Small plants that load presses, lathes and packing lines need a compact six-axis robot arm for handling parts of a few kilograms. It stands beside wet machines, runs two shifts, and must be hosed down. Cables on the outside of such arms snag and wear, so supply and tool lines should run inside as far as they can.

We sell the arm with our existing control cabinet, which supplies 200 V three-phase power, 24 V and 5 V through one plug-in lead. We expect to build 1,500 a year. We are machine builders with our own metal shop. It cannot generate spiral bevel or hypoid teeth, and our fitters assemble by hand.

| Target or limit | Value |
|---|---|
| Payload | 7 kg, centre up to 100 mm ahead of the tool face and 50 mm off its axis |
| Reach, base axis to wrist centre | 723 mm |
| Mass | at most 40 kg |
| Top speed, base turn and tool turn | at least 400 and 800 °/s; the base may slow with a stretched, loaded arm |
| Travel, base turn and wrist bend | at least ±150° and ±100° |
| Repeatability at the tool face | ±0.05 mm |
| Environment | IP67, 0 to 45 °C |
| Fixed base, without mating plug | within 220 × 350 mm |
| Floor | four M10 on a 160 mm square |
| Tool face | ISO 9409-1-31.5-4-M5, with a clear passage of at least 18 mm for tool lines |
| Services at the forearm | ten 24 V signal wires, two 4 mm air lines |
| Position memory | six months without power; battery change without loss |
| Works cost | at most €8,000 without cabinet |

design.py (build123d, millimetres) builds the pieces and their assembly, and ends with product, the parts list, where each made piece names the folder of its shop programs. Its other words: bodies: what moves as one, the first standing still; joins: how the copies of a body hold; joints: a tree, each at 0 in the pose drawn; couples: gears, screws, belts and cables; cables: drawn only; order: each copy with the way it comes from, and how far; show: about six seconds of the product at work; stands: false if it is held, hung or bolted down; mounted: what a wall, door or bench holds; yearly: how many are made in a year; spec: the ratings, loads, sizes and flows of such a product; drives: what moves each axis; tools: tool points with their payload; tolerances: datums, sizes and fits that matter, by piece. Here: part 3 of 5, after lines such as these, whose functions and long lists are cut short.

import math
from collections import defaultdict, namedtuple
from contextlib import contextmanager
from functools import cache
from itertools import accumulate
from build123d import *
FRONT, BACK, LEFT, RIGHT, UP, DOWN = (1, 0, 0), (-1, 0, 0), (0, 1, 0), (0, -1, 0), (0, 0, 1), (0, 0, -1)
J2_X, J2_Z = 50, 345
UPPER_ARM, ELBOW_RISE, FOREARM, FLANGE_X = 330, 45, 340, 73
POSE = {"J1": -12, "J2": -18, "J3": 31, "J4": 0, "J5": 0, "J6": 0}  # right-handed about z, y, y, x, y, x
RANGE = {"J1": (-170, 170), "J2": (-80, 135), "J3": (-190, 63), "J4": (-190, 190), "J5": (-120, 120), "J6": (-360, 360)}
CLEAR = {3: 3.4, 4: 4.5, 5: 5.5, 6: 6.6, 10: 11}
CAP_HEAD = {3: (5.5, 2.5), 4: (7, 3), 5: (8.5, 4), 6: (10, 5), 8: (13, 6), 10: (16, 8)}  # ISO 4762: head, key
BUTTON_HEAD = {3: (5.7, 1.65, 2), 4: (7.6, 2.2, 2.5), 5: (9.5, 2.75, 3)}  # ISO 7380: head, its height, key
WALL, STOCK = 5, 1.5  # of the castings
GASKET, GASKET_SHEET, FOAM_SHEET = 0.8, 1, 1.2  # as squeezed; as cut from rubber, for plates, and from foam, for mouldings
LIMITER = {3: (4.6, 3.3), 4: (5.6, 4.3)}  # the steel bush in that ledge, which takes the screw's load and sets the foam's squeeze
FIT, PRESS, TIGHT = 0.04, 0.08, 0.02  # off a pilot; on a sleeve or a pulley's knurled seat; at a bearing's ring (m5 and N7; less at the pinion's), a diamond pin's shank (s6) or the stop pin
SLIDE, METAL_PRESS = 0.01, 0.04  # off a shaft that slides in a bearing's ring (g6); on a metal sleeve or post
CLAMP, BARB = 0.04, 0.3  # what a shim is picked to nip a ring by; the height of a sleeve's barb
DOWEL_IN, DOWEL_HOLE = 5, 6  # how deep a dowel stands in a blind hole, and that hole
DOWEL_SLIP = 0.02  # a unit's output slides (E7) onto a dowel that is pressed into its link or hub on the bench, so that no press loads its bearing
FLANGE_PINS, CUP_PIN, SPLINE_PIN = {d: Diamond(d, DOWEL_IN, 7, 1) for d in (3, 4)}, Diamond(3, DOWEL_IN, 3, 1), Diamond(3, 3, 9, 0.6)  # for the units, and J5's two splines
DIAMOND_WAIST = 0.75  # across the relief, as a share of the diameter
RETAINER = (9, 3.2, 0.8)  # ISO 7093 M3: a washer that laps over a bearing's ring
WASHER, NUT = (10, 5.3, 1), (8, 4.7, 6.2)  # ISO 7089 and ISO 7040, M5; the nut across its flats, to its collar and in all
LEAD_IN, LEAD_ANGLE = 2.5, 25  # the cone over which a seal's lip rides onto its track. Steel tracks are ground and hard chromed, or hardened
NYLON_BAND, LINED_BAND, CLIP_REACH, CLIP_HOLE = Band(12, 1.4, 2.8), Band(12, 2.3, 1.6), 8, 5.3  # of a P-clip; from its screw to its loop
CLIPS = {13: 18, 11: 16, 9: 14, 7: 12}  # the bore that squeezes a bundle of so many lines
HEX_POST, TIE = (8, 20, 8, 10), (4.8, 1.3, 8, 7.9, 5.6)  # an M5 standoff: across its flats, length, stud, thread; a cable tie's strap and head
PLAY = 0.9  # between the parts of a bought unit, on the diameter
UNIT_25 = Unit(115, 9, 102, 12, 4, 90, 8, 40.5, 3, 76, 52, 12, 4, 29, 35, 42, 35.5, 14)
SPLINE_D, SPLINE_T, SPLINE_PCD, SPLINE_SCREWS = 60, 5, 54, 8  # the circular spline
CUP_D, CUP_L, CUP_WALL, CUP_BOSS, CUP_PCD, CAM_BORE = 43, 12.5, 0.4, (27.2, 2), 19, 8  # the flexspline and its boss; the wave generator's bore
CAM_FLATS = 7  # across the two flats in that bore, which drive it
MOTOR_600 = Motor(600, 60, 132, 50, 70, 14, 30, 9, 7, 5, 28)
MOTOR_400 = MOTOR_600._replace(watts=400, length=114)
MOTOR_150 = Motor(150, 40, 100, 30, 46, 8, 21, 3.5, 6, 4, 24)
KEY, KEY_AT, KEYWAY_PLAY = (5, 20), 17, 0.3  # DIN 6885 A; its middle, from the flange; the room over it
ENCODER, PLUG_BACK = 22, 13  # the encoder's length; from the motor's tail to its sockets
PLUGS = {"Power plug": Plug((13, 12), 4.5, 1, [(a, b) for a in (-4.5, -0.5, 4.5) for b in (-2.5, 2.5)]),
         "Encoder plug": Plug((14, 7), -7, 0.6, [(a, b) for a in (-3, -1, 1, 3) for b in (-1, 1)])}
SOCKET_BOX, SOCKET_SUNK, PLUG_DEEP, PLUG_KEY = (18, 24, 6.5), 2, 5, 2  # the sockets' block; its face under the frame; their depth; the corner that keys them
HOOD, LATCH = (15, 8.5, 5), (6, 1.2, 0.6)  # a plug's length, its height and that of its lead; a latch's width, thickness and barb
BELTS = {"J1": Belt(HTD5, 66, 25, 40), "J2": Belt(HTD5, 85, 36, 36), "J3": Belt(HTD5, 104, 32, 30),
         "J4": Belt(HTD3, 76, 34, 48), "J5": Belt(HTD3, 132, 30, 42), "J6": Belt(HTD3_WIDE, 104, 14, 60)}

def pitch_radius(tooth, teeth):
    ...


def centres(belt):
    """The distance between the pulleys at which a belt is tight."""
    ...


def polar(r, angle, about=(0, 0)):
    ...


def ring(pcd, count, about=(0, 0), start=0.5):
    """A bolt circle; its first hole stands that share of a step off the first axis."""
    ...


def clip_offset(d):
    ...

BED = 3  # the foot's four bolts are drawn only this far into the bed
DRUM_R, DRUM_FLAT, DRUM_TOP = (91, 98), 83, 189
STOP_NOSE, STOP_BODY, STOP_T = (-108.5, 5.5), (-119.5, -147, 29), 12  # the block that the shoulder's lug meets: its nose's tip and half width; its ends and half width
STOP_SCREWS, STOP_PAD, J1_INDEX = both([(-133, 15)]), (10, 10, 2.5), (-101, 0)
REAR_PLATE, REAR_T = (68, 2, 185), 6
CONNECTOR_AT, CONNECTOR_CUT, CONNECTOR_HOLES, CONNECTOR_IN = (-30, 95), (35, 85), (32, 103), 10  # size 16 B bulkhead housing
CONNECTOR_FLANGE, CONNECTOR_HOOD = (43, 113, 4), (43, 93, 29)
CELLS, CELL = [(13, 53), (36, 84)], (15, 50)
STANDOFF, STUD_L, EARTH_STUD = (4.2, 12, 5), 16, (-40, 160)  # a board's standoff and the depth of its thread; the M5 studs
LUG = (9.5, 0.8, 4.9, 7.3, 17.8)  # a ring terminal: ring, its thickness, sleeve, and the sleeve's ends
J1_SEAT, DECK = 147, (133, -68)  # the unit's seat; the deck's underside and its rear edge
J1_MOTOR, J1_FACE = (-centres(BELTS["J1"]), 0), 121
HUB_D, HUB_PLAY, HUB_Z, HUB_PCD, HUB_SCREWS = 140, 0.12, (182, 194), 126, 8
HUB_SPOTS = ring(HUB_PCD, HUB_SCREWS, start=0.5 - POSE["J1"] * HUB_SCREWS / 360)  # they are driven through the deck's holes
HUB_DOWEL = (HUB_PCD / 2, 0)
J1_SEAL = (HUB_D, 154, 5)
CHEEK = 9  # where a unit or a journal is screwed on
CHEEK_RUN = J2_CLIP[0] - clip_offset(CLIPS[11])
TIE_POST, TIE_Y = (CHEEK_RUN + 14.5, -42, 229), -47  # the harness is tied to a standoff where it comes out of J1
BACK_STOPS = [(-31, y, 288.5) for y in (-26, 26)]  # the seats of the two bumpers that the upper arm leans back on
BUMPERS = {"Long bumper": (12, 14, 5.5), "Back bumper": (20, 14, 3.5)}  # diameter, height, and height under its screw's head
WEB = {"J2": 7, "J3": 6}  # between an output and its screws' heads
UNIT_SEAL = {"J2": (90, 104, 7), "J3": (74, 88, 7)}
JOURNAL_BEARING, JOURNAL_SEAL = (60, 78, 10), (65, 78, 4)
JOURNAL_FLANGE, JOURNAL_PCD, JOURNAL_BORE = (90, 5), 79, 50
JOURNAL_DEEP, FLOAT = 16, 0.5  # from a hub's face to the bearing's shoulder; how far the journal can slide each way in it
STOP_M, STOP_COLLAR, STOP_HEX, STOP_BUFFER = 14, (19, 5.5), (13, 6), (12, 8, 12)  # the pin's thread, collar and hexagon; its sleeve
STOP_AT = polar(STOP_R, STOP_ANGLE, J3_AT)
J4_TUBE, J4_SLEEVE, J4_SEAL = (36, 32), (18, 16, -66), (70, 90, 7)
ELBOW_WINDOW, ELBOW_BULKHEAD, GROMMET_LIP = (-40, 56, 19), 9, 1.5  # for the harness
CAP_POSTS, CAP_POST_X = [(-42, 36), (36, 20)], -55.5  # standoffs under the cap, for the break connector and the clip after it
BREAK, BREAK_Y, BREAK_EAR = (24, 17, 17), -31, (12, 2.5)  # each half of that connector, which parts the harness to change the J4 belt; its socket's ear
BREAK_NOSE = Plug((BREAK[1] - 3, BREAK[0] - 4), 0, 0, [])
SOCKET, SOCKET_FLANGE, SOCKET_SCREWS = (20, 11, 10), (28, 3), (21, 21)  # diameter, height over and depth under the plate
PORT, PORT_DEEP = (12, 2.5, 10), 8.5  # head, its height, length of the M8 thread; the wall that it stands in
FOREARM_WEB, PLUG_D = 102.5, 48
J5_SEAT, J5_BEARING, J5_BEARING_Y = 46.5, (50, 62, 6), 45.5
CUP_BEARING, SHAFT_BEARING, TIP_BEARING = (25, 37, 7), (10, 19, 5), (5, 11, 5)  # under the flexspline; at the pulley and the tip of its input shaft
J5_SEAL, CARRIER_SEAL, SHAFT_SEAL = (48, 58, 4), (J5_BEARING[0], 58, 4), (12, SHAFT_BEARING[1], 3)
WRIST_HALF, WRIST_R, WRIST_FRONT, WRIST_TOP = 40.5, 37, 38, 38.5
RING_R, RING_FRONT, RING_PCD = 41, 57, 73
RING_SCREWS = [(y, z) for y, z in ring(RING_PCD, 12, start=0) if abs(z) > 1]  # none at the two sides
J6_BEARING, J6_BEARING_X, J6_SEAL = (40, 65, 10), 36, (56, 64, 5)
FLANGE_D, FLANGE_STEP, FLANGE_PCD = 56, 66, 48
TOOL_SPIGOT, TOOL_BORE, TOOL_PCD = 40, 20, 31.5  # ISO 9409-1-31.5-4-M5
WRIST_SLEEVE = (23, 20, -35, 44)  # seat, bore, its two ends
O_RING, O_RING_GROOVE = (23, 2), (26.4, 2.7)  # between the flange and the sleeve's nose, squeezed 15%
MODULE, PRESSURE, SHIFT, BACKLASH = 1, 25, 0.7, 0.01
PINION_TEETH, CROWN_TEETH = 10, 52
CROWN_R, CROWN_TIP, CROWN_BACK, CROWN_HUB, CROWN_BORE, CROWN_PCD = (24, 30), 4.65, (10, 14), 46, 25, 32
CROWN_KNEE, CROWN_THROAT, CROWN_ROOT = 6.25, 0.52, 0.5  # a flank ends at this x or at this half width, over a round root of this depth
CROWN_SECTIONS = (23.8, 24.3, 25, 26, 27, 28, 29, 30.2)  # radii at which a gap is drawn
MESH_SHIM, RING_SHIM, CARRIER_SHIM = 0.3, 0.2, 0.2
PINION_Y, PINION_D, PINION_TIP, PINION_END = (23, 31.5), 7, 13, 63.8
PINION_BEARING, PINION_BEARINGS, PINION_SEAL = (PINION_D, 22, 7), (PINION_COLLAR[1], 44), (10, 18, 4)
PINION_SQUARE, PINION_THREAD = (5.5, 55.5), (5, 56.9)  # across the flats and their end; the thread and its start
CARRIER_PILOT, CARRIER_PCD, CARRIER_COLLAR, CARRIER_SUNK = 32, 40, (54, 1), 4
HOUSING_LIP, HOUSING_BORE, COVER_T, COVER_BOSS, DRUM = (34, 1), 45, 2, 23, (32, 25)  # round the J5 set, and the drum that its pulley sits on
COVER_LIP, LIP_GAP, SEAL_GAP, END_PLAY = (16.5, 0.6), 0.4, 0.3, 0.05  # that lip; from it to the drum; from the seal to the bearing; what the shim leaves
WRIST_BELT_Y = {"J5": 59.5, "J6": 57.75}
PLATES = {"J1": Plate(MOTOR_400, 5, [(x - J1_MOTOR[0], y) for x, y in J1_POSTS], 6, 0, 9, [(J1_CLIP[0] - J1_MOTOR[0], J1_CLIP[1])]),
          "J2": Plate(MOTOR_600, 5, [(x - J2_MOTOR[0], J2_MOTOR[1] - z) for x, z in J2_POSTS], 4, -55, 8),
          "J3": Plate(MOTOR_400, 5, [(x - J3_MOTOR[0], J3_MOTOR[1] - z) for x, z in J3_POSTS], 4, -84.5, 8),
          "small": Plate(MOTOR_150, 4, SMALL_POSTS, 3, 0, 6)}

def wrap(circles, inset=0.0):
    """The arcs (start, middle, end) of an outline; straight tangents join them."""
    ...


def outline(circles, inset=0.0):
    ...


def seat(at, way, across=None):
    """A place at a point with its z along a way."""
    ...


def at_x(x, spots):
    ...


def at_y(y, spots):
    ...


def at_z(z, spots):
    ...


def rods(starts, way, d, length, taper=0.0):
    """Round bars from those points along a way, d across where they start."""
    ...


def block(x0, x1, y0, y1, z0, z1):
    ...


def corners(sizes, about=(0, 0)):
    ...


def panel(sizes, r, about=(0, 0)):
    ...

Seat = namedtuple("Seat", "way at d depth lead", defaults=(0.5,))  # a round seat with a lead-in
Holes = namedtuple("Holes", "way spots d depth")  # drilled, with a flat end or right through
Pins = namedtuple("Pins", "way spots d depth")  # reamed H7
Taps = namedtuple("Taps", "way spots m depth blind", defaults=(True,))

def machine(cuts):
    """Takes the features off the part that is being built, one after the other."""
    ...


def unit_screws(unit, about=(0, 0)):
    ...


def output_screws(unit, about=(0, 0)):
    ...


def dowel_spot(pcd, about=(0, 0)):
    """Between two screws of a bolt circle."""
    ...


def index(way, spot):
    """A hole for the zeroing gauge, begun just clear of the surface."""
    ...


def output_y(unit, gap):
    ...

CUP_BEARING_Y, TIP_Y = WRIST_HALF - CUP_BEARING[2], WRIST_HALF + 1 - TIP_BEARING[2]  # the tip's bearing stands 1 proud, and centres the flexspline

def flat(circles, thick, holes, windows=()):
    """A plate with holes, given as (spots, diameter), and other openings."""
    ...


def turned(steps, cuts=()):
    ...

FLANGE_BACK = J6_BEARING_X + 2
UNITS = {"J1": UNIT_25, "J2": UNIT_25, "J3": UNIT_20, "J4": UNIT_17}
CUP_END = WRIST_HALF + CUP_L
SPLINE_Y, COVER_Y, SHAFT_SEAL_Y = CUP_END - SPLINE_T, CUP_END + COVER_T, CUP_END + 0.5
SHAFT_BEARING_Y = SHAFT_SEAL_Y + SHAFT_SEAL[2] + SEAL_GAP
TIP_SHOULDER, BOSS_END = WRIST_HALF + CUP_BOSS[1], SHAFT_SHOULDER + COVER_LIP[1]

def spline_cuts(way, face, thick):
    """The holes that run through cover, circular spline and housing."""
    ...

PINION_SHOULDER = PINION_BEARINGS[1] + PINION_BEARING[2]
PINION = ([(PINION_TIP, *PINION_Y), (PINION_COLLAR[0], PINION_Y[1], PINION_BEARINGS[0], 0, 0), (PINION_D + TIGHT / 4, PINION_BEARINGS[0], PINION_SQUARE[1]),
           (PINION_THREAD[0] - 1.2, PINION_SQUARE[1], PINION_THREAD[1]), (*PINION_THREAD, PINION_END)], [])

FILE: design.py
PINION_BASE = MODULE * PINION_TEETH / 2 * math.cos(math.radians(PRESSURE))


def half_tooth(r):
    """Half the angle that a tooth of the pinion takes up at a radius, without backlash."""
    pressure, roll = math.radians(PRESSURE), math.acos(PINION_BASE / max(r, PINION_BASE))
    return (math.pi / 2 + 2 * SHIFT * math.tan(pressure)) / PINION_TEETH + math.tan(pressure) - pressure - math.tan(roll) + roll


def tooth_gap():
    """One gap of the pinion, about +x."""
    base, root = PINION_BASE, MODULE * (PINION_TEETH / 2 - 1.25 + SHIFT)

    def flank(r):
        return polar(r, math.degrees((math.pi + BACKLASH / MODULE) / PINION_TEETH - half_tooth(r)))

    curve = [flank(base + (PINION_TIP / 2 + 0.05 - base) * k / 5) for k in range(6)]
    with BuildSketch() as gap:
        with BuildLine():
            Polyline((root, 0), flank(root), curve[0])
            Spline(curve)
            Line(curve[-1], (PINION_TIP / 2 + 0.5, 0))
            mirror(about=Plane.XZ)
        make_face()
    return gap.sketch


def make_pinion():
    with BuildPart() as pinion:
        add(turned(PINION))
        with BuildSketch(Plane.XY.offset(PINION_Y[0])):
            with PolarLocations(0, PINION_TEETH, 180 / PINION_TEETH):
                add(tooth_gap())
        extrude(amount=PINION_Y[1] - PINION_Y[0], mode=Mode.SUBTRACT)
        with BuildSketch(Plane.XY.offset(PINION_SHOULDER - 0.2)):
            Circle(PINION_D)
            Rectangle(PINION_SQUARE[0] - FIT / 2, PINION_SQUARE[0] - FIT / 2, mode=Mode.SUBTRACT)
        extrude(amount=PINION_END - PINION_SHOULDER, mode=Mode.SUBTRACT)
    return pinion.part


# Its spigot ends short of the flange, so that its screws clamp the bearing's inner ring, whatever that ring's width
CROWN_SHOULDER, CROWN_END = J6_BEARING_X - MESH_SHIM, FLANGE_BACK - 0.3
CROWN = ([(2 * CROWN_R[1], CROWN_TIP, CROWN_BACK[1]), (CROWN_HUB, CROWN_BACK[1], CROWN_SHOULDER), (J6_BEARING[0] - SLIDE, CROWN_SHOULDER, CROWN_END)],
         [(2 * CROWN_R[0], CROWN_TIP, CROWN_BACK[0]), (CROWN_BORE, CROWN_BACK[0], CROWN_END)])
CROWN_CUTS = [Holes(DOWN, at_z(CROWN_BACK[0], ring(CROWN_PCD, 6)), CLEAR[3], CROWN_END - CROWN_BACK[0] + 1), Pins(DOWN, at_z(CROWN_BACK[0], dowel_spot(CROWN_PCD)), 3, CROWN_END - CROWN_BACK[0] + 1.5)]


def crown_flank(r):
    """At each radius a gap is that of the rack which the pinion would drive there: (half width, z) at its mouth and its knee."""
    rolling = r * PINION_TEETH / CROWN_TEETH
    half, slope = rolling * half_tooth(rolling), math.tan(math.acos(PINION_BASE / rolling))
    return [(half - (z - rolling) * slope, z) for z in (CROWN_TIP - 0.1, min(CROWN_KNEE, rolling + (half - CROWN_THROAT) / slope))]


def make_crown_wheel():
    with BuildPart() as groove:
        for r in CROWN_SECTIONS:
            (wide, mouth), (narrow, knee) = crown_flank(r)
            with BuildSketch(Plane.YZ.offset(r)):
                with BuildLine():
                    Polyline((narrow, knee), (wide, mouth), (-wide, mouth), (-narrow, knee))
                    ThreePointArc((-narrow, knee), (0, knee + CROWN_ROOT), (narrow, knee))
                make_face()
        loft()
    with BuildPart() as wheel:
        add(turned(CROWN, CROWN_CUTS))
        for first in (0, 1):
            with PolarLocations(0, CROWN_TEETH // 2, first * 360 / CROWN_TEETH):
                add(groove.part, mode=Mode.SUBTRACT)
    return wheel.part


J6_BEARING_END, O_RING_END = J6_BEARING_X + J6_BEARING[2], FLANGE_BACK + O_RING_GROOVE[1]
FLANGE = ([(J6_BEARING[0], FLANGE_BACK, J6_BEARING_END), (CROWN_HUB, J6_BEARING_END, J6_BEARING_END + 1), (FLANGE_D, J6_BEARING_END + 1, FLANGE_STEP, None, LEAD_IN), (TOOL_SPIGOT - FIT / 2, FLANGE_STEP, FLANGE_X)],
          [(O_RING_GROOVE[0], FLANGE_BACK, O_RING_END), (O_RING[0] + 1, O_RING_END, WRIST_SLEEVE[3] + 1), (TOOL_BORE, WRIST_SLEEVE[3] + 1, FLANGE_X)])
FLANGE_CUTS = [Taps(UP, at_z(FLANGE_X, ring(TOOL_PCD, 4)), 5, 8), Pins(UP, at_z(FLANGE_X, ring(TOOL_PCD, 1, start=0.25)), 5, 6),
               Taps(UP, at_z(FLANGE_STEP, ring(FLANGE_PCD, 8)), 4, 8), Taps(DOWN, at_z(FLANGE_BACK, ring(CROWN_PCD, 6)), 3, 8), Pins(DOWN, at_z(FLANGE_BACK, dowel_spot(CROWN_PCD)), 3, DOWEL_HOLE)]


def make_tool_flange():
    return turned(FLANGE, FLANGE_CUTS)


RING_STEP, RING_LIP = J6_BEARING_END + RING_SHIM - CLAMP, J6_BEARING[1] - 6
RING = ([(2 * RING_R, WRIST_FRONT, RING_FRONT)], [(J6_BEARING[1], WRIST_FRONT, RING_STEP), (RING_LIP, RING_STEP, RING_FRONT - J6_SEAL[2]), (J6_SEAL[1], RING_FRONT - J6_SEAL[2], RING_FRONT)])
RING_CUTS = [Holes(UP, at_z(RING_FRONT, RING_SCREWS), CLEAR[3], RING_FRONT - WRIST_FRONT + 1), index(UP, (-RING_PCD / 2, 0, RING_FRONT))]  # the gauge's other pin goes in the tool's dowel hole


def make_wrist_ring():
    return turned(RING, RING_CUTS)


J5_BEARING_END = J5_BEARING_Y + J5_BEARING[2]
PINION_SEAT = PINION_BEARING[1] - TIGHT / 2  # N7 for a 627 bearing
CARRIER_FACE, CARRIER_END, PINION_WEB = WRIST_HALF + CARRIER_SHIM, J5_BEARING_END + CARRIER_COLLAR[1], PINION_BEARINGS[0] + PINION_BEARING[2]
CARRIER = ([(CARRIER_PILOT - FIT, PINION_BEARINGS[0], CARRIER_FACE), (J5_BEARING[0] - SLIDE, CARRIER_FACE, J5_BEARING_END, LEAD_IN, None), (CARRIER_COLLAR[0], J5_BEARING_END, CARRIER_END)],
           [(PINION_SEAT, PINION_BEARINGS[0], PINION_WEB), (PINION_SEAL[1], PINION_WEB, PINION_BEARINGS[1]), (PINION_SEAT, PINION_BEARINGS[1], CARRIER_END)])
CARRIER_CUTS = [Holes(UP, at_z(CARRIER_END, ring(CARRIER_PCD, 4)), CLEAR[3], CARRIER_END - CARRIER_FACE + 1), Holes(UP, at_z(CARRIER_END, ring(CARRIER_PCD, 4)), 6, CARRIER_SUNK)]


def make_pinion_carrier():
    return turned(CARRIER, CARRIER_CUTS)


# ---- Bought pieces. Standard parts have their standard sizes; reducers and motors are drawn by their outsides and mounting faces

def unit_taps(unit):
    return (Taps(UP, at_z(unit.output, output_screws(unit)), unit.out_m, 2 * unit.out_m + 1), Taps(DOWN, at_z(-unit.end, ring(unit.in_pcd, 6)), 3, 6))


def make_unit_housing(unit):
    top = unit.output - unit.lip
    return turned(([(unit.body - FIT, -unit.below, 0), (unit.od, 0, unit.thick), (unit.body - FIT, unit.thick, top, None, LEAD_IN)],
                   [(unit.in_d + PLAY, -unit.below, unit.thick - 2), (unit.out_d + PLAY - FIT, unit.thick - 2, top)]),
                  [Holes(UP, at_z(unit.thick, unit_screws(unit)), CLEAR[unit.m], unit.thick + 1), Pins(UP, at_z(unit.thick, dowel_spot(unit.pcd)), unit.m, unit.thick + 1)])


def make_unit_output(unit):
    low = unit.thick - 2 + PLAY / 2
    return turned(([(unit.out_d - FIT, low, unit.output)], [(unit.shaft + PLAY, low, unit.output)]), [unit_taps(unit)[0], Pins(UP, at_z(unit.output, dowel_spot(unit.out_pcd)), unit.out_m + DOWEL_SLIP, DOWEL_HOLE)])


def make_unit_input(unit):
    return turned(([(unit.in_d - FIT, -unit.end, unit.thick - 2), (unit.shaft, unit.thick - 2, unit.output - 2)], [(unit.bore, -unit.end, unit.output - 2)]), unit_taps(unit)[1:])


def make_circular_spline():
    return turned(([(SPLINE_D, SPLINE_Y, CUP_END)], [(CUP_D + PLAY, SPLINE_Y, CUP_END)]), spline_cuts(UP, CUP_END, SPLINE_T))


def make_flexspline():
    boss, bore, r, floor = CUP_BOSS[0] / 2, TIP_BEARING[1] / 2, CUP_D / 2, WRIST_HALF + CUP_BOSS[1]
    with BuildPart() as cup:
        with BuildSketch(Plane.XZ):
            Polygon((bore, WRIST_HALF), (boss, WRIST_HALF), (boss, floor - CUP_WALL), (r, floor - CUP_WALL), (r, CUP_END), (r - CUP_WALL, CUP_END), (r - CUP_WALL, floor), (bore, floor), align=None)
        revolve(axis=Axis.Z)
        machine([Holes(UP, at_z(floor, ring(CUP_PCD, 6)), CLEAR[3], CUP_BOSS[1] + 1), Pins(UP, at_z(floor, ring(CUP_PCD, 2, start=0)), 3, CUP_BOSS[1] + 1)])
    return cup.part


def make_wave_generator():
    with BuildPart() as cam:
        add(turned(([(CUP_D - 2 * CUP_WALL - PLAY, SPLINE_Y, CUP_END)], [])))
        with BuildSketch(Plane.XY.offset(SPLINE_Y)):
            Circle(CAM_BORE / 2)
            Rectangle(CAM_FLATS, 2 * CAM_BORE, mode=Mode.INTERSECT)
        extrude(amount=SPLINE_T, mode=Mode.SUBTRACT)
    return cam.part


def motor_barrel(motor, top, length):
    """The frame behind the flange, with its corners cut back for the screws."""
    across = motor.pcd - CAP_HEAD[motor.m][0] - 1
    with BuildPart() as barrel:
        with BuildSketch(Plane.XY.offset(top)):
            Rectangle(motor.frame, motor.frame)
            Rectangle(across, across, 45, mode=Mode.INTERSECT)
        extrude(amount=-length)
    return barrel.part


def rotor_steps(motor, grow=0.0):
    """The shaft from the encoder to its end, with the magnets."""
    tail = ENCODER + motor.brake - motor.length
    return [(motor.shaft + grow, ENCODER - motor.length + 1 - grow, tail + 8 - grow / 2), (motor.frame / 2 + grow, tail + 8 - grow / 2, -12 + grow / 2), (motor.shaft + grow, -12 + grow / 2, motor.reach)]


def make_motor_stator(motor):
    with BuildPart() as stator:
        with BuildSketch():
            Rectangle(motor.frame, motor.frame)
            Circle(motor.pcd / 2 + motor.m, mode=Mode.INTERSECT)
            with Locations(ring(motor.pcd, 4)):
                Circle(CLEAR[motor.m] / 2, mode=Mode.SUBTRACT)
        extrude(amount=-motor.flange)
        add(rods([(0, 0, 0)], UP, motor.pilot - FIT, 2.5))
        add(motor_barrel(motor, -motor.flange, motor.length - motor.flange - motor.brake - ENCODER))
        add([r for d, low, high in rotor_steps(motor, PLAY) for r in rods([(0, 0, low)], UP, d, high - low)], mode=Mode.SUBTRACT)
    return stator.part


def keyed(motor):
    return motor.grip > motor.shaft / 2


def key_seat(motor):
    return seat((motor.grip - KEY[0], 0, KEY_AT), FRONT, UP)


def make_key():
    with BuildPart() as key:
        with BuildSketch():
            SlotOverall(KEY[1], KEY[0])
        extrude(amount=KEY[0])
    return key.part


def make_motor_rotor(motor):
    with BuildPart() as rotor:
        add(turned((rotor_steps(motor), [])))
        add(key_seat(motor) * make_key() if keyed(motor) else block(motor.grip, motor.shaft, -motor.shaft, motor.shaft, 4, motor.reach), mode=Mode.SUBTRACT)
    return rotor.part


def make_motor_brake(motor):
    with BuildPart() as brake:
        add(motor_barrel(motor, ENCODER + motor.brake - motor.length, motor.brake))
        add(rods([(0, 0, -motor.length)], UP, motor.shaft + PLAY, motor.length), mode=Mode.SUBTRACT)
    return brake.part


def socket_face(motor):
    """The face of a motor's two sockets: z looks out along the motor's +x, and x toward its shaft."""
    return seat((motor.frame / 2 - SOCKET_SUNK, 0, PLUG_BACK - motor.length), FRONT, UP)


def plug_nose(plug, grow=0.0):
    with BuildSketch() as nose:
        with Locations((0, plug.off)):
            Rectangle(*[size + 2 * grow for size in plug.nose])
        chamfer(nose.vertices().group_by(Axis.X)[-1].sort_by(Axis.Y)[0], PLUG_KEY)
    return nose.sketch


def plug_pins(plug, d, long):
    return rods([(a, plug.off + b, -PLUG_DEEP) for a, b in plug.pins], UP, d, long)


def make_motor_encoder(motor):
    """The encoder under its cap, with the sockets in a block under whose edges the plugs latch."""
    long, wide, high = SOCKET_BOX
    with BuildPart() as sockets:
        add([block(-long / 2, long / 2, -wide / 2, wide / 2, -high, 0), block(-long / 2, long / 2, 2 - wide / 2, wide / 2 - 2, SOCKET_SUNK - motor.frame / 2, -high)])
        for plug in PLUGS.values():
            extrude(plug_nose(plug, 0.1), amount=PLUG_DEEP, dir=DOWN, mode=Mode.SUBTRACT)
            add(plug_pins(plug, plug.pin, PLUG_DEEP - 1))
    with BuildPart() as encoder:
        add(turned(([(0.62 * motor.frame, -motor.length, ENCODER - motor.length)], [])))
        add(socket_face(motor) * sockets.part)
    return encoder.part


def latch(edge, top, catch):
    """An arm beside the face y = edge, which hangs from a height and hooks under another."""
    (wide, thick, barb), s = LATCH, math.copysign(1, edge)
    points = [(-1, top), (-1, top - 2), (0.1, top - 2), (0.1, catch), (0.1 - barb, catch), (0.3, catch - 2), (0.1 + thick, catch - 2), (0.1 + thick, top)]
    return Solid.extrude(Face(Wire.make_polygon([(-wide / 2, edge + s * y, z) for y, z in points])), (wide, 0, 0))


def make_plug(name):
    """Its hood clamps the lead, and is set on either way round; the outlet and the crimped contacts are left out"""
    plug, (long, high, _) = PLUGS[name], HOOD
    edge = math.copysign(SOCKET_BOX[1] / 2, plug.off)
    inner = plug.off - math.copysign(plug.nose[1] / 2 + 0.8, plug.off)
    with BuildPart() as housing:
        add(block(-long / 2, long / 2, *sorted((inner, edge)), 0, high))
        chamfer(housing.edges().filter_by(Axis.Y).group_by(Axis.Z)[-1], 0.5)
        extrude(plug_nose(plug), amount=PLUG_DEEP - 0.2, dir=DOWN)
        add(plug_pins(plug, plug.pin + 0.1, PLUG_DEEP), mode=Mode.SUBTRACT)
        add(latch(edge, high, -SOCKET_BOX[2] - 0.05))
    return housing.part


def make_break_socket():
    """The harness comes in at its top, and the plug from below, at z = 0; the ear lies on the face at +x. Contacts and air couplers are left out"""
    (wide, thick, long), (across, ear) = BREAK, BREAK_EAR
    hole = (CAP_POSTS[0][0] - BREAK_Y, long + across / 2)
    with BuildPart() as socket:
        add(block(-thick / 2, thick / 2, -wide / 2, wide / 2, 0, long))
        extrude(Plane.YZ.offset(thick / 2) * outline([(*hole, across / 2), (hole[0] + across / 2, long - 4, 4)]), amount=ear, dir=BACK)
        add(rods(at_x(thick / 2, [hole]), BACK, CLIP_HOLE, ear), mode=Mode.SUBTRACT)
        extrude(plug_nose(BREAK_NOSE, 0.1), amount=2 * PLUG_DEEP, dir=UP, mode=Mode.SUBTRACT)
        add(block(-LATCH[0], LATCH[0], wide / 2 - 1, wide / 2, PLUG_DEEP, PLUG_DEEP + 3), mode=Mode.SUBTRACT)
    return socket.part


def make_break_plug():
    wide, thick, long = BREAK
    with BuildPart() as plug:
        add(block(-thick / 2, thick / 2, -wide / 2, wide / 2, -long, 0))
        extrude(plug_nose(BREAK_NOSE), amount=2 * PLUG_DEEP - 0.2, dir=UP)
        add(latch(wide / 2, 10, -PLUG_DEEP - 0.05).mirror(Plane.XY))
    return plug.part


def tip_diameter(tooth, teeth):
    return 2 * (pitch_radius(tooth, teeth) - tooth.land)


def toothed_rim(tooth, teeth):
    """A pulley's body, with the belt's middle at z = 0; the first groove lies on +x."""
    r, (round_r, depth, blend) = tip_diameter(tooth, teeth) / 2, tooth.groove
    with BuildPart() as rim:
        with BuildSketch() as teeth_sketch:
            Circle(r)
            with PolarLocations(r - depth + round_r, teeth):
                Circle(round_r, mode=Mode.SUBTRACT)
            fillet(teeth_sketch.vertices(), blend)
        extrude(amount=tooth.face / 2, both=True)
    return rim.part


PINION_HUB, NUT_SEAT = PINION_SHOULDER - WRIST_BELT_Y["J6"], PINION_SQUARE[1] + 0.5 - WRIST_BELT_Y["J6"]


def make_driven_pulley(joint):
    """Stock pulleys, bored to order: a cup on a unit's input, a ring that is pressed on a knurl, or a wheel on the pinion's square."""
    tooth, _, _, teeth = BELTS[joint]
    half = tooth.face / 2
    with BuildPart() as pulley:
        add(toothed_rim(tooth, teeth))
        if joint == "J6":
            add(rods([(0, 0, PINION_HUB)], UP, PINION_D + 4, -PINION_HUB))
            machine([Seat(UP, (0, 0, half), 14, half - NUT_SEAT, 0)])
            Box(PINION_SQUARE[0], PINION_SQUARE[0], -3 * PINION_HUB, mode=Mode.SUBTRACT)
        elif joint in ("J4", "J5"):
            machine([Seat(DOWN, (0, 0, -half), J4_TUBE[0] if joint == "J4" else DRUM[0], tooth.face + 1)])
        else:
            unit = UNITS[joint]
            machine([Seat(DOWN, (0, 0, -half), unit.in_d, half), Seat(UP, (0, 0, half), unit.bore, tooth.face), Holes(UP, at_z(half, ring(unit.in_pcd, 6)), CLEAR[3], half + 0.5)])
    return pulley.part


def set_screw_z(tooth):
    return -(tooth.face + tooth.hub) / 2 - tooth.flange


def motor_pulley_taps(tooth, bore):
    """One over the key or flat, and one square to it."""
    return [Taps(way, [(way[0] * tooth.hub_d / 2, way[1] * tooth.hub_d / 2, set_screw_z(tooth))], tooth.set_m, (tooth.hub_d - bore) / 2 + 0.5, False) for way in (FRONT, LEFT)]


def make_motor_pulley(joint):
    (tooth, _, teeth, _), motor = BELTS[joint], AXES[joint].motor
    tip, half = tip_diameter(tooth, teeth), tooth.face / 2
    with BuildPart() as pulley:
        add(toothed_rim(tooth, teeth))
        add(rods(at_z(half, [(0, 0)]) + at_z(-half - tooth.flange, [(0, 0)]), UP, tip + 5, tooth.flange))
        add(rods([(0, 0, -half - tooth.flange)], DOWN, tooth.hub_d, tooth.hub))
        machine([Seat(DOWN, (0, 0, -half - tooth.flange - tooth.hub), motor.shaft, 30), *motor_pulley_taps(tooth, motor.shaft)])
        if keyed(motor):
            add(block(0, motor.grip + KEYWAY_PLAY, -KEY[0] / 2, KEY[0] / 2, -20, 20), mode=Mode.SUBTRACT)
    return pulley.part


def belt_tooth(tooth):
    """It points along +y from the pitch line, and its two blends end just inside the belt's back."""
    r, high, blend = tooth.rib
    centre, foot = Vector(0, tooth.land + high - r), tooth.land - 0.02
    hollow = Vector(math.sqrt((r + blend) ** 2 - (centre.Y - foot - blend) ** 2), foot + blend)
    waist = centre + (hollow - centre) * r / (r + blend)
    with BuildSketch() as rib:
        with BuildLine():
            ThreePointArc(waist, (0, tooth.land + high), (-waist.X, waist.Y))
            for s in (1, -1):
                RadiusArc((s * waist.X, waist.Y), (s * hollow.X, foot), -s * blend)
            Line((-hollow.X, foot), (hollow.X, foot))
        make_face()
    return rib.sketch


def make_belt(belt):
    """The driven pulley stands at the origin, the motor on -x; a tooth lies on +x."""
    tooth = belt.tooth
    wheels = [(0, 0, pitch_radius(tooth, belt.driven)), (-centres(belt), 0, pitch_radius(tooth, belt.driver))]
    (_, start, leave), (arrive, far, _) = wrap(wheels)
    line = Wire([Edge.make_tangent_arc(start, (0, 1), leave), Edge.make_line(leave, arrive), Edge.make_tangent_arc(arrive, Vector(arrive) - Vector(leave), far)])
    half = [(line @ t, math.degrees(math.atan2((line % t).Y, (line % t).X))) for t in (2 * k / belt.teeth for k in range(belt.teeth // 2 + 1))]
    places = [Location((p.X, s * p.Y), angle if s > 0 else 180 - angle) for p, angle in half for s in (1, -1)[:1 + (p.Y > 0.1)]]
    with BuildPart() as band:
        with BuildSketch():
            add(outline(wheels, -tooth.back))
            add(outline(wheels, tooth.land), mode=Mode.SUBTRACT)
            with Locations(places):
                add(belt_tooth(tooth))
        extrude(amount=tooth.width / 2, both=True)
    return band.part


def make_inner_ring(bearing):
    d, big, wide = bearing
    return turned(([(d + 0.325 * (big - d), 0, wide)], [(d, 0, wide)]))


def make_outer_ring(bearing):
    d, big, wide = bearing
    return turned(([(big, 0, wide)], [(d + 0.325 * (big - d) + 0.4, 0, wide)]))


def make_lip_seal(seal):
    """Its open side looks down, toward the grease."""
    r, big, wide = seal[0] / 2, seal[1] / 2, seal[2]
    with BuildPart() as lip:
        with BuildSketch(Plane.XZ):
            Polygon((big - 1.2, 0), (big - 0.3, 0), (big, 0.6), (big, wide), (r + 0.6, wide), (r + 0.6, wide / 2), (r - 0.1, wide / 4), (r + 0.6, 0.5), (r + 1.6, 0.5), (r + 1.6, wide - 1.2), (big - 1.2, wide - 1.2), align=None)
        revolve(axis=Axis.Z)
    return lip.part


def hexagon_socket(top, key, depth):
    return Solid.extrude(Face(Wire.make_polygon([(*polar(key / math.sqrt(3), 60 * k), top) for k in range(6)])), (0, 0, -depth))


def shank(m, length):
    return [(0, -length), (0.38 * m, -length), (m / 2, 0.12 * m - length), (m / 2, 0)]


def make_cap_screw(m, length):
    head, key = CAP_HEAD[m]
    with BuildPart() as screw:
        with BuildSketch(Plane.XZ):
            Polygon(*shank(m, length), (head / 2, 0), (head / 2, 0.9 * m), (head / 2 - 0.1 * m, m), (0, m), align=None)
        revolve(axis=Axis.Z)
        add(hexagon_socket(m, key, 0.55 * m), mode=Mode.SUBTRACT)
    return screw.part


def make_button_screw(m, length):
    head, high, key = BUTTON_HEAD[m]
    with BuildPart() as screw:
        with BuildSketch(Plane.XZ):
            with BuildLine():
                Polyline((0.65 * key, high), (0, high), *shank(m, length), (head / 2, 0), (head / 2, 0.15 * high))
                RadiusArc((head / 2, 0.15 * high), (0.65 * key, high), -0.6 * head)
            make_face()
        revolve(axis=Axis.Z)
        add(hexagon_socket(high, key, 0.6 * high), mode=Mode.SUBTRACT)
    return screw.part


def make_set_screw(m, length):
    with BuildPart() as screw:
        with BuildSketch(Plane.XZ):
            Polygon(*shank(m, length), (0, 0), align=None)
        revolve(axis=Axis.Z)
        add(hexagon_socket(0, m / 2, 0.39 * length), mode=Mode.SUBTRACT)
    return screw.part


def make_bush(d, bore, low, high):
    """An insert, a standoff, a spacer, a shim or a washer."""
    with BuildPart() as bush:
        with BuildSketch(Plane.XY.offset(low)):
            Circle(d / 2)
            Circle(bore / 2, mode=Mode.SUBTRACT)
        extrude(amount=high - low)
    return bush.part


def make_limiter(m, long):
    return make_bush(LIMITER[m][0] + PRESS, LIMITER[m][1], -long, 0)


def make_dowel(d, long):
    return turned(([(d, 0, long)], []))


def make_diamond_pin(size):
    """Its round shank is pressed in. Its head bears on two lands, which look along y, and leaves room along x."""
    (d, deep, head, land), across = size, DIAMOND_WAIST * size.d
    tip = math.sqrt((d - FIT) ** 2 - land ** 2) / 2 * across / (across - land)
    with BuildPart() as pin:
        add(turned(([(d + TIGHT, 0, deep), (d - FIT, deep, deep + head)], [])))
        with BuildSketch(Plane.XY.offset(deep)):
            Circle(d)
            Polygon((across / 2, 0), (0, tip), (-across / 2, 0), (0, -tip), align=None, mode=Mode.SUBTRACT)
        extrude(amount=head, mode=Mode.SUBTRACT)
    return pin.part


def make_nut():
    with BuildPart() as nut:
        with BuildSketch():
            RegularPolygon(NUT[0] / 2, 6, major_radius=False)
            Circle(PINION_THREAD[0] / 2, mode=Mode.SUBTRACT)
        extrude(amount=NUT[1])
        add(make_bush(NUT[0] - 0.5, PINION_THREAD[0], NUT[1], NUT[2]))
    return nut.part


def make_standoff():
    """Its hexagon, like a stud's head, is pressed into the plate and is left out"""
    d, long, deep = STANDOFF
    with BuildPart() as standoff:
        add(rods([(0, 0, 0)], UP, d + METAL_PRESS, long))
        add(rods([(0, 0, long)], DOWN, 3, deep), mode=Mode.SUBTRACT)
    return standoff.part


def make_stud():
    return turned(([(5, 0, STUD_L)], []))


def make_ring_terminal():
    d, thick, sleeve, near, far = LUG
    with BuildPart() as lug:
        with BuildSketch():
            Circle(d / 2)
            Rectangle(near + 1, 3.4, align=(Align.MIN, Align.CENTER))
            Circle(CLIP_HOLE / 2, mode=Mode.SUBTRACT)
        extrude(amount=thick)
        add(rods([(near, 0, 2)], FRONT, sleeve, far - near))
    return lug.part


def make_o_ring():
    with BuildPart() as cord:
        Torus(sum(O_RING) / 2, O_RING[1] / 2)
    return cord.part

def make_grommet():
    """It is split along one side to go round the bundle, which it grips once it is in its hole; the split is left out"""
    hole, wall = ELBOW_WINDOW[2], ELBOW_BULKHEAD + STOCK
    return turned(([(hole + 2 * GROMMET_LIP, -GROMMET_LIP, 0), (hole, 0, wall), (hole + 2 * GROMMET_LIP, wall, wall + GROMMET_LIP)], [(CLIPS[9], -GROMMET_LIP, wall + GROMMET_LIP)]))


def make_grip_sleeve():
    """It is split likewise, and is pushed in after the harness and drawn out by its collar; the split is left out"""
    return turned(([(J4_SLEEVE[1] + 0.4, -12, 0, LEAD_IN, None), (J4_SLEEVE[0] + 4, 0, 3)], [(CLIPS[7], -12, 3)]))


SPACER = ([(PINION_SEAL[0], PINION_WEB, PINION_BEARINGS[1], 1, 1)], [(PINION_D + FIT, PINION_WEB, PINION_BEARINGS[1])])
SHAFT_SPACER = ([(SHAFT_SEAL[0], CUP_END, SHAFT_BEARING_Y, 0.7, 0)], [(SHAFT_BEARING[0], CUP_END, SHAFT_BEARING_Y, 0, 0)])
SHIMS = {"Mesh shim": (CROWN_HUB, J6_BEARING[0] + 0.1, CROWN_SHOULDER, J6_BEARING_X), "Ring shim": (J6_BEARING[1] - 0.1, RING_LIP, J6_BEARING_END, J6_BEARING_END + RING_SHIM),
         "Carrier shim": (J5_BEARING[0] - 3, CARRIER_PILOT + 0.1, WRIST_HALF, CARRIER_FACE),
         "Tip shim": (TIP_BEARING[0] + 2, TIP_BEARING[0] + 0.1, TIP_Y + TIP_BEARING[2] + END_PLAY, TIP_SHOULDER)}


def make_shim(name):
    with BuildPart() as shim:
        add(make_bush(*SHIMS[name]))
        if name == "Carrier shim":
            machine(CARRIER_CUTS[:1])
    return shim.part


def make_bumper(name):
    d, high, ledge = BUMPERS[name]
    return turned(([(d, 0, high)], [(CLEAR[4], 0, ledge), (CAP_HEAD[4][0] + 0.5, ledge, high)]))


def make_stop_pad():
    with BuildPart() as pad:
        Box(*STOP_PAD, align=(Align.CENTER, Align.CENTER, Align.MIN))
    return pad.part


def make_stop_buffer():
    d, bore, long = STOP_BUFFER
    return turned(([(d, -long, 0)], [(bore - 0.2, -long, 0)]))


def make_hole_plug():
    """Its rubber wall is squeezed by a quarter in the hole, and its barb snaps behind."""
    r = PLUG_D / 2
    with BuildPart() as plug:
        with BuildSketch(Plane.XZ):
            Polygon((0, 1.2), (0, 0), (r - 1.2, 0), (r - 1.2, -WALL - 3), (r - 0.5, -WALL - 3), (r + 0.8, -WALL - 0.6), (r + 0.4, -WALL - 0.1), (r + 0.4, 0), (r + 2, 0), (r + 1.6, 1.2), align=None)
        revolve(axis=Axis.Z)
    return plug.part


def make_port(bore):
    """A flush brass fitting for a 4 mm tube, or a blind plug. The O-ring under its head is left out"""
    head, high, long = PORT
    with BuildPart() as port:
        add(turned(([(8, -long, 0), (head, 0, high)], [(bore, -long, high)] * bool(bore))))
        add(hexagon_socket(high, 5, 4), mode=Mode.SUBTRACT)
    return port.part


def make_vent():
    """Its membrane, under the cap, lets air through and keeps water out; the membrane and the cap's slits are left out"""
    head, high, long = PORT
    with BuildPart() as vent:
        add(turned(([(8, -long, 0), (head, 0, 2 * high)], [])))
        add(rods([(0, 0, -long)], UP, 4, long + high), mode=Mode.SUBTRACT)
    return vent.part


def make_signal_socket():
    d, high, deep = SOCKET
    with BuildPart() as socket:
        add(flat(panel((SOCKET_FLANGE[0],) * 2, 3), SOCKET_FLANGE[1], [(corners(SOCKET_SCREWS), CLEAR[3])]))
        add(turned(([(d, -deep, high - 6), (d + 2, high - 6, high)], [])))
        add(rods([(0, 0, high)], DOWN, d - 5, 1), mode=Mode.SUBTRACT)
    return socket.part


def make_connector():
    with BuildPart() as connector:
        add(flat(panel(CONNECTOR_FLANGE[:2], 4), CONNECTOR_FLANGE[2], [(corners(CONNECTOR_HOLES), CLEAR[4])]))
        extrude(outline(panel(CONNECTOR_HOOD[:2], 5)), amount=CONNECTOR_HOOD[2], dir=UP)
        extrude(outline(panel((CONNECTOR_CUT[0] - 1, CONNECTOR_CUT[1] - 1), 3)), amount=GASKET + REAR_T + CONNECTOR_IN, dir=DOWN)
        extrude(Pos(0, 0, 12) * outline(panel((CONNECTOR_HOOD[0] - 7, CONNECTOR_HOOD[1] - 7), 2)), amount=CONNECTOR_HOOD[2], dir=UP, mode=Mode.SUBTRACT)
        with BuildSketch(Plane.XY.offset(12)):
            with GridLocations(4, 5.5, 6, 12):
                Rectangle(1.2, 1.2)
        extrude(amount=8)
    return connector.part


def make_p_clip(d, band=LINED_BAND):
    """Its screw stands at the origin; the loop lies on -x, along y. The two legs are drawn as one, and so are a band and its lining"""
    wide, thick, legs = band
    with BuildPart() as clip:
        with BuildSketch(Plane.XZ):
            with Locations((-clip_offset(d), 0)):
                Rectangle(clip_offset(d) + wide / 2, legs, align=Align.MIN)
            with Locations((-clip_offset(d), d / 2 + thick)):
                Circle(d / 2 + thick)
                Circle(d / 2, mode=Mode.SUBTRACT)
        extrude(amount=wide / 2, both=True)
        add(rods([(0, 0, 0)], UP, CLIP_HOLE, legs), mode=Mode.SUBTRACT)
    return clip.part


def make_hex_post():
    across, long, stud, deep = HEX_POST
    with BuildPart() as post:
        with BuildSketch():
            RegularPolygon(across / 2, 6, major_radius=False, rotation=30)
        extrude(amount=long)
        add(rods([(0, 0, 0)], DOWN, 5, stud))
        add(rods([(0, 0, long)], DOWN, 5, deep), mode=Mode.SUBTRACT)
    return post.part


def make_cable_tie():
    """It goes round a standoff at the origin and the harness on -x."""
    wide, thick, *head = TIE
    loop = [(0, 0, HEX_POST[0] / math.sqrt(3) - 0.1), (CHEEK_RUN - TIE_POST[0], 0, CLIPS[13] / 2)]
    with BuildPart() as tie:
        with BuildSketch():
            add(outline(loop, -thick))
            add(outline(loop), mode=Mode.SUBTRACT)
        extrude(amount=wide / 2, both=True)
        with Locations((loop[1][0], loop[1][2] + 0.2, 0)):
            Box(head[0], head[2], head[1], align=(Align.CENTER, Align.MIN, Align.CENTER))
    return tie.part


def make_cell():
    return turned(([(CELL[0], -CELL[1] / 2, CELL[1] / 2)], []))


# ---- Where each copy stands, on which body, and in which order it goes in

FRAMES = {"base": Pos(0, 0, BED) * Rot(0, 0, -90)}
FRAMES["shoulder"] = FRAMES["base"] * Rot(0, 0, POSE["J1"])
FRAMES["upper arm"] = FRAMES["shoulder"] * Pos(J2_X, 0, J2_Z) * Rot(0, POSE["J2"], 0)
FRAMES["elbow"] = FRAMES["upper arm"] * Pos(0, 0, UPPER_ARM) * Rot(0, POSE["J3"], 0)
FRAMES["forearm"] = FRAMES["elbow"] * Pos(0, 0, ELBOW_RISE) * Rot(POSE["J4"], 0, 0)
FRAMES["wrist"] = FRAMES["forearm"] * Pos(FOREARM, 0, 0) * Rot(0, POSE["J5"], 0)
FRAMES["flange"] = FRAMES["wrist"] * Rot(POSE["J6"], 0, 0)
PLACES, BODIES, SOCKETS = defaultdict(list), defaultdict(list), {}
JOINS, JOINTS, COUPLES, DRIVES, STEPS = [], [], [], [], [[]]

# The links that a joint lies between, its axis, motor and motor plate, the ratio after the belt, rated and peak N m, and degrees a second.
# Rated is the lesser of what the motor gives through its gearing and what the gearing bears for good; the drivers limit the peak to what it bears at a start.
# The speeds are the highest. With the arm stretched and loaded the controller slows J1, so that its unit's bearing is tilted by 258 N m at most.
Drive = namedtuple("Drive", "on moves way motor plate ratio rated peak speed")
AXES = {"J1": Drive("base", "shoulder", UP, MOTOR_400, "J1", 50, 70, 127, 450),
        "J2": Drive("shoulder", "upper arm", LEFT, MOTOR_600, "J2", 100, 134, 204, 380),
        "J3": Drive("upper arm", "elbow", LEFT, MOTOR_400, "J3", 80, 61, 96, 520),
        "J4": Drive("elbow", "forearm", FRONT, MOTOR_150, "small", 50, 23, 34, 550),
        "J5": Drive("forearm", "wrist", LEFT, MOTOR_150, "small", 50, 18, 23, 550),
        "J6": Drive("wrist", "flange", FRONT, MOTOR_150, "small", CROWN_TEETH / PINION_TEETH, 9.7, 16, 1000)}
MOTOR_PULLEYS = {joint: f"Motor pulley {belt.driver}-{belt.tooth.pitch}M" for joint, belt in BELTS.items()}
PULLEYS = {joint: f"Pulley {belt.driven}-{belt.tooth.pitch}M" for joint, belt in BELTS.items()}
PLATE_NAMES = {"J1": "J1 motor plate", "J2": "J2 motor plate", "J3": "J3 motor plate", "small": "Wrist motor plate"}
CLIP_NAMES = {lines: "Harness clip" + f" {d}" * (lines < max(CLIPS)) for lines, d in CLIPS.items()}
SET_SCREWS = {5: 6, 3: 4}
PIN_NAMES = {pin: f"Diamond pin {pin.d}x{pin.head}" for pin in (*FLANGE_PINS.values(), CUP_PIN, SPLINE_PIN)}


def point(frame, p=(0, 0, 0)):
    return [round(v, 3) for v in (frame * Pos(*p)).position]


def heading(frame, way):
    return [round(v, 7) for v in (frame * Pos(*way)).position - frame.position]


def copies(piece, body, places):
    first = len(PLACES[piece])
    PLACES[piece] += places
    names = [f"{piece}-{first + k + 1}" for k in range(len(places))]
    BODIES[body] += names
    return names


def put(names, frame, way, travel):
    """The next step. The first of a list needs no way in."""
    STEPS[-1].append({"put": names, "from": heading(frame, way), "travel": travel} if STEPS[-1] else {"put": names})
    return names


def fit(piece, body, place, travel=0, way=UP, pressed=None):
    """One copy, which comes from a way of its own frame, and may be pressed into or onto another."""
    name = put(copies(piece, body, [place]), place, way, travel)[0]
    if pressed:
        JOINS.append([name, pressed, "press"])
    return name


def fit_snap(piece, body, place, travel, way, holder):
    name = fit(piece, body, place, travel, way)
    JOINS.append([name, holder, "snap"])
    return name


def fit_all(piece, body, frame, spots, way=UP, travel=40):
    """Screws and the like at spots of a frame, with their heads toward a way."""
    return put(copies(piece, body, [frame * seat(p, way) for p in spots]), frame, way, travel)


@contextmanager
def bench(group, frame, way, travel):
    """What is built aside, and then goes in as one."""
    STEPS.append([])
    yield
    steps = STEPS.pop()
    STEPS[-1].append({"group": group, "steps": steps})
    put(["@" + group], frame, way, travel)


def hinge(name, on, moves, place, axis):
    JOINTS.append({"name": name, "type": "hinge", "on": on, "moves": moves, "at": point(place), "axis": axis})
    if name in RANGE:
        JOINTS[-1]["range"] = [end - POSE[name] for end in RANGE[name]]


def belt_axis(joint):
    return heading(FRAMES[AXES[joint].on], LEFT if joint == "J6" else AXES[joint].way)


def belt_frame(link, driven, motor, way):
    """The middle of a belt at its driven pulley: z looks away from the gearing, x away from the motor."""
    return FRAMES[link] * seat(driven, way, Vector(driven) - Vector(motor))


def fit_bearing(name, place, travel, housing, shaft, way=UP):
    """The two rings, on the bodies of their housing and their shaft."""
    return put(copies(f"{name} outer ring", housing, [place]) + copies(f"{name} inner ring", shaft, [place]), place, way, travel)


def fit_dowels(d, long, body, frame, spots, way, holder, deep=DOWEL_IN):
    """They are pressed so deep into a holder, at spots of its face."""
    JOINS.extend([pin, holder, "press"] for pin in fit_all(f"Dowel {d}x{long}", body, frame, [Vector(p) - Vector(way) * deep for p in spots], way, 60))


def fit_diamond_pins(pin, body, face, pcd, holder, angles=(0,)):
    """They are pressed into a holder's face, on a circle about its z, each with its relief toward the middle."""
    places = [face * Rot(0, 0, angle) * Pos(pcd / 2, 0, -pin.shank) for angle in angles]
    JOINS.extend([name, holder, "press"] for name in put(copies(PIN_NAMES[pin], body, places), face, UP, 60))


def strain_wave(joint, place, wave, output):
    """The hinges of a joint and of its gear's input."""
    axis = AXES[joint]
    hinge(joint, axis.on, axis.moves, place, belt_axis(joint))
    hinge(f"{joint} input", axis.on, f"{joint} input", place, belt_axis(joint))
    COUPLES.append({"follows": f"{joint} input", "drive": joint, "ratio": -axis.ratio, "between": [wave, output], "unit": True})


def fit_unit(joint, place, output, belt, travel, way):
    """A strain wave unit. Its output is turned as its link is, which a dowel clocks."""
    axis, unit = AXES[joint], UNITS[joint]
    with bench(f"{joint} unit", place, way, travel):
        parts = (copies(f"{joint} unit housing", axis.on, [place]) + copies(f"{joint} unit output", axis.moves, [output])
                 + copies(f"{joint} unit input", f"{joint} input", [seat(place.position, heading(place, UP), heading(belt, FRONT))]))
        put(parts, place, UP, 0)
    strain_wave(joint, place * Pos(0, 0, unit.thick), parts[2], parts[1])


def fit_pulley(joint, belt, travel=40):
    pulley = fit(PULLEYS[joint], f"{joint} input", belt, travel)
    fit_all("Cap screw M3x10", f"{joint} input", belt, at_z(BELTS[joint].tooth.face / 2, ring(UNITS[joint].in_pcd, 6)), UP, travel)
    return pulley


def fit_plugs(joint, *onward):
    """A motor's two plugs. onward: the legs of the way by which they come to stand over their sockets, if that isn't straight."""
    link, face, encoder = SOCKETS[joint]
    for piece in PLUGS:
        JOINS.append([fit(piece, link, face, 20), encoder, "snap"])
        if onward:
            STEPS[-1][-1] = {"put": STEPS[-1][-1]["put"], "path": [heading(face, (0, 0, SOCKET_BOX[2] + 3)), *[heading(FRAMES[link], leg) for leg in onward]]}


def fit_drive(joint, link, face, plug, belt, driven, screws, way=UP, hub_out=False):
    """A motor with its plate and pulley, which come from a way, with its sockets turned by an angle; then the belt."""
    axis, (tooth, teeth, driver_teeth, _) = AXES[joint], BELTS[joint]
    motor, plate, turning = axis.motor, PLATES[axis.plate], f"{joint} rotor"
    wheel = belt * Pos(-centres(BELTS[joint]), 0, 0) * Rot(0, 0, 180 + 180 * (teeth % 2) / driver_teeth)
    case, shaft = face * Rot(0, 0, plug), seat(face.position, heading(face, UP), heading(wheel, FRONT))
    pulley = seat(wheel.position, heading(face, DOWN if hub_out else UP), heading(wheel, FRONT))
    with bench(f"{joint} motor", face, way, motor.length + 60):
        fixed = [copies(f"Motor {motor.watts} W {part}", link, [case])[0] for part in ("stator", "brake", "encoder")]
        rotor = copies(f"Motor {motor.watts} W rotor", turning, [shaft])
        put(fixed + rotor, face, UP, 0)
        sheet = fit(PLATE_NAMES[axis.plate], link, face, 40)
        for spot in plate.standoffs:
            fit("Clip post", link, face * seat((*spot, plate.thick), DOWN), 60, DOWN, sheet)
        fit_all("Cap screw M5x12" if motor.m == 5 else "Cap screw M4x10", link, face, at_z(-motor.flange, ring(motor.pcd, 4)), DOWN, motor.length + 10)
        if keyed(motor):
            fit("Key", turning, shaft * key_seat(motor), 50)
        driver = fit(MOTOR_PULLEYS[joint], turning, pulley, 35, DOWN if hub_out else UP)
        for side_way, r in ((FRONT, motor.grip), (LEFT, motor.shaft / 2)):
            long = SET_SCREWS[tooth.set_m]
            fit_all(f"Set screw M{tooth.set_m}x{long}", turning, pulley, [Vector(side_way) * (r + long) + (0, 0, set_screw_z(tooth))], side_way, 70)
        SOCKETS[joint] = link, case * socket_face(motor), fixed[2]
        if joint == "J4":
            fit_plugs(joint)
    fit_all(screws, link, face, at_z(plate.thick * (way == UP), plate.posts), way, 50 if way == UP else J1_FACE + 20)
    band = copies(f"{joint} belt", link, [belt])
    STEPS[-1].append({"put": band, "in_place": "wound"})  # it is slipped on with the motor slid near, and tightened in the slots
    hinge(turning, link, turning, face, belt_axis(joint))
    COUPLES.append({"follows": turning, "drive": f"{joint} input", "between": [driver, driven], "belt": band[0]})
    DRIVES.append({"joint": joint, "by": [fixed[0], rotor[0]], "rated": axis.rated, "peak": axis.peak, "speed": axis.speed, "brake": True})


def fit_bumper(piece, link, at, way):
    place = FRAMES[link] * seat(at, way)
    fit(piece, link, place, 30)
    ledge = BUMPERS[piece][2]
    fit_all(f"Cap screw M4x{ledge + 6.5:g}", link, place, [(0, 0, ledge)])


def fit_clip(lines, link, place, travel):
    fit(CLIP_NAMES[lines], link, place, travel)
    fit_all("Button screw M5x10", link, place, [(0, 0, LINED_BAND.legs)], UP, travel)


def fit_retainers(body, frame, spots, screws, way=UP):
    fit_all("Retainer", body, frame, spots, way)
    fit_all(screws, body, frame, [Vector(p) + Vector(way) * RETAINER[2] for p in spots], way)


def build_swivel():
    base, shoulder, unit, below = FRAMES["base"], FRAMES["shoulder"], UNIT_25, DRUM_TOP + 30
    belt = belt_frame("base", *at_z(J1_SEAT - unit.end, [(0, 0), J1_MOTOR]), DOWN)
    housing = fit("Base", "base", base)
    fit_diamond_pins(FLANGE_PINS[unit.m], "base", base * Pos(0, 0, J1_SEAT), unit.pcd, housing)
    fit_unit("J1", base * Pos(0, 0, J1_SEAT), shoulder * Pos(0, 0, J1_SEAT), belt, 70, UP)
    fit_all("Cap screw M4x16", "base", base, at_z(J1_SEAT + unit.thick, unit_screws(unit)), UP, 60)
    fit("J1 seal", "base", base * Pos(0, 0, DRUM_TOP - J1_SEAL[2]), 20, pressed=housing)
    with bench("swivel hub", shoulder, UP, 20):
        hub = fit("Swivel hub", "shoulder", shoulder * Pos(0, 0, HUB_Z[0]))
        fit_dowels(unit.out_m, 12, "shoulder", shoulder, at_z(J1_SEAT + unit.output, dowel_spot(unit.out_pcd)), DOWN, hub, 12 - DOWEL_IN)
        fit_dowels(4, 12, "shoulder", shoulder, at_z(HUB_Z[1], [HUB_DOWEL]), UP, hub, 12 - DOWEL_IN)
    fit_all("Cap screw M4x12", "shoulder", shoulder, at_z(HUB_Z[1], output_screws(unit)))
    fit_snap("J1 sleeve", "shoulder", shoulder * Pos(0, 0, HUB_Z[1]), below, DOWN, hub)
    fit("Shoulder", "shoulder", shoulder, 30)
    fit_all("Cap screw M5x20", "shoulder", shoulder, at_z(HUB_Z[0], HUB_SPOTS), DOWN, below)
    fit_drive("J1", "base", base * Pos(*J1_MOTOR, J1_FACE), -90, belt, fit_pulley("J1", belt, below), "Cap screw M6x16", DOWN, hub_out=True)
    with bench("stop block", base, UP, 40):
        stop = fit("Stop block", "base", base * Pos(0, 0, DRUM_TOP))
        for way in (LEFT, RIGHT):
            JOINS.append([fit("Stop pad", "base", base * seat((STOP_NOSE[0] - STOP_PAD[0] / 2, way[1] * STOP_NOSE[1], DRUM_TOP + STOP_T - STOP_PAD[1] / 2), way), 20), stop, "glue"])
    fit_all("Cap screw M10x25", "base", base, at_z(DRUM_TOP + STOP_T, STOP_SCREWS))
    for spot in BACK_STOPS:
        fit_bumper("Back bumper", "shoulder", spot, UP)


def build_fork(joint, casting, about, gap, motor, plug):
    """A hub between two cheeks, with its unit and drive on the left and its journal on the right."""
    axis, unit = AXES[joint], UNITS[joint]
    fork, hub, half, y = FRAMES[axis.on], FRAMES[axis.moves], gap - 2, gap + CHEEK
    with bench(casting, hub, UP, 220):
        link = fit(casting, axis.moves, hub)
        fit_dowels(unit.out_m, 12, axis.moves, hub, at_y(output_y(unit, gap), dowel_spot(unit.out_pcd)), LEFT, link, 12 - DOWEL_IN)
        outer, _ = fit_bearing("Journal bearing", hub * seat((0, JOURNAL_DEEP - half, 0), RIGHT), 60, axis.moves, axis.on)
        fit("Journal seal", axis.moves, hub * seat((0, JOURNAL_SEAL[2] - half, 0), RIGHT), 50, pressed=link)
        fit(f"{joint} seal", axis.moves, hub * seat((0, half - UNIT_SEAL[joint][2], 0), LEFT), 50, pressed=link)
    fit_diamond_pins(FLANGE_PINS[unit.m], axis.on, fork * seat(*at_y(y, [about]), LEFT), unit.pcd, f"{axis.on.capitalize()}-1")
    belt = belt_frame(axis.on, *at_y(y + unit.thick + unit.end, [about, motor]), LEFT)
    fit_unit(joint, fork * seat(*at_y(y + unit.thick, [about]), RIGHT), hub * seat((0, y + unit.thick, 0), RIGHT), belt, 70, DOWN)
    fit_all(f"Cap screw M{unit.m}x16", axis.on, fork, at_y(y + unit.thick, unit_screws(unit, about)), LEFT)
    fit_all("Cap screw M4x12", axis.moves, hub, at_y(output_y(unit, gap) - WEB[joint], output_screws(unit)), RIGHT, 140)
    fit("Journal", axis.on, fork * seat(*at_y(-y, [about]), RIGHT), 60)
    JOINS.append([outer, link, "press"])
    fit_all("Cap screw M4x12", axis.on, fork, at_y(-y - JOURNAL_FLANGE[1], ring(JOURNAL_PCD, 6, about)), RIGHT)
    if joint == "J3":
        stop = fork * seat(*at_y(-y, [STOP_AT]), RIGHT)
        with bench("stop pin", stop, UP, 60):
            fit("Stop buffer", axis.on, stop * Pos(0, 0, -CHEEK), 20, DOWN, fit("Stop pin", axis.on, stop))
    fit_drive(joint, axis.on, fork * seat(*at_y(y, [motor]), LEFT), plug, belt, fit_pulley(joint, belt), "Cap screw M4x12")


SLEEVE_MOUTH = FRAMES["forearm"] * seat((FOREARM_WEB, 0, 0), FRONT)
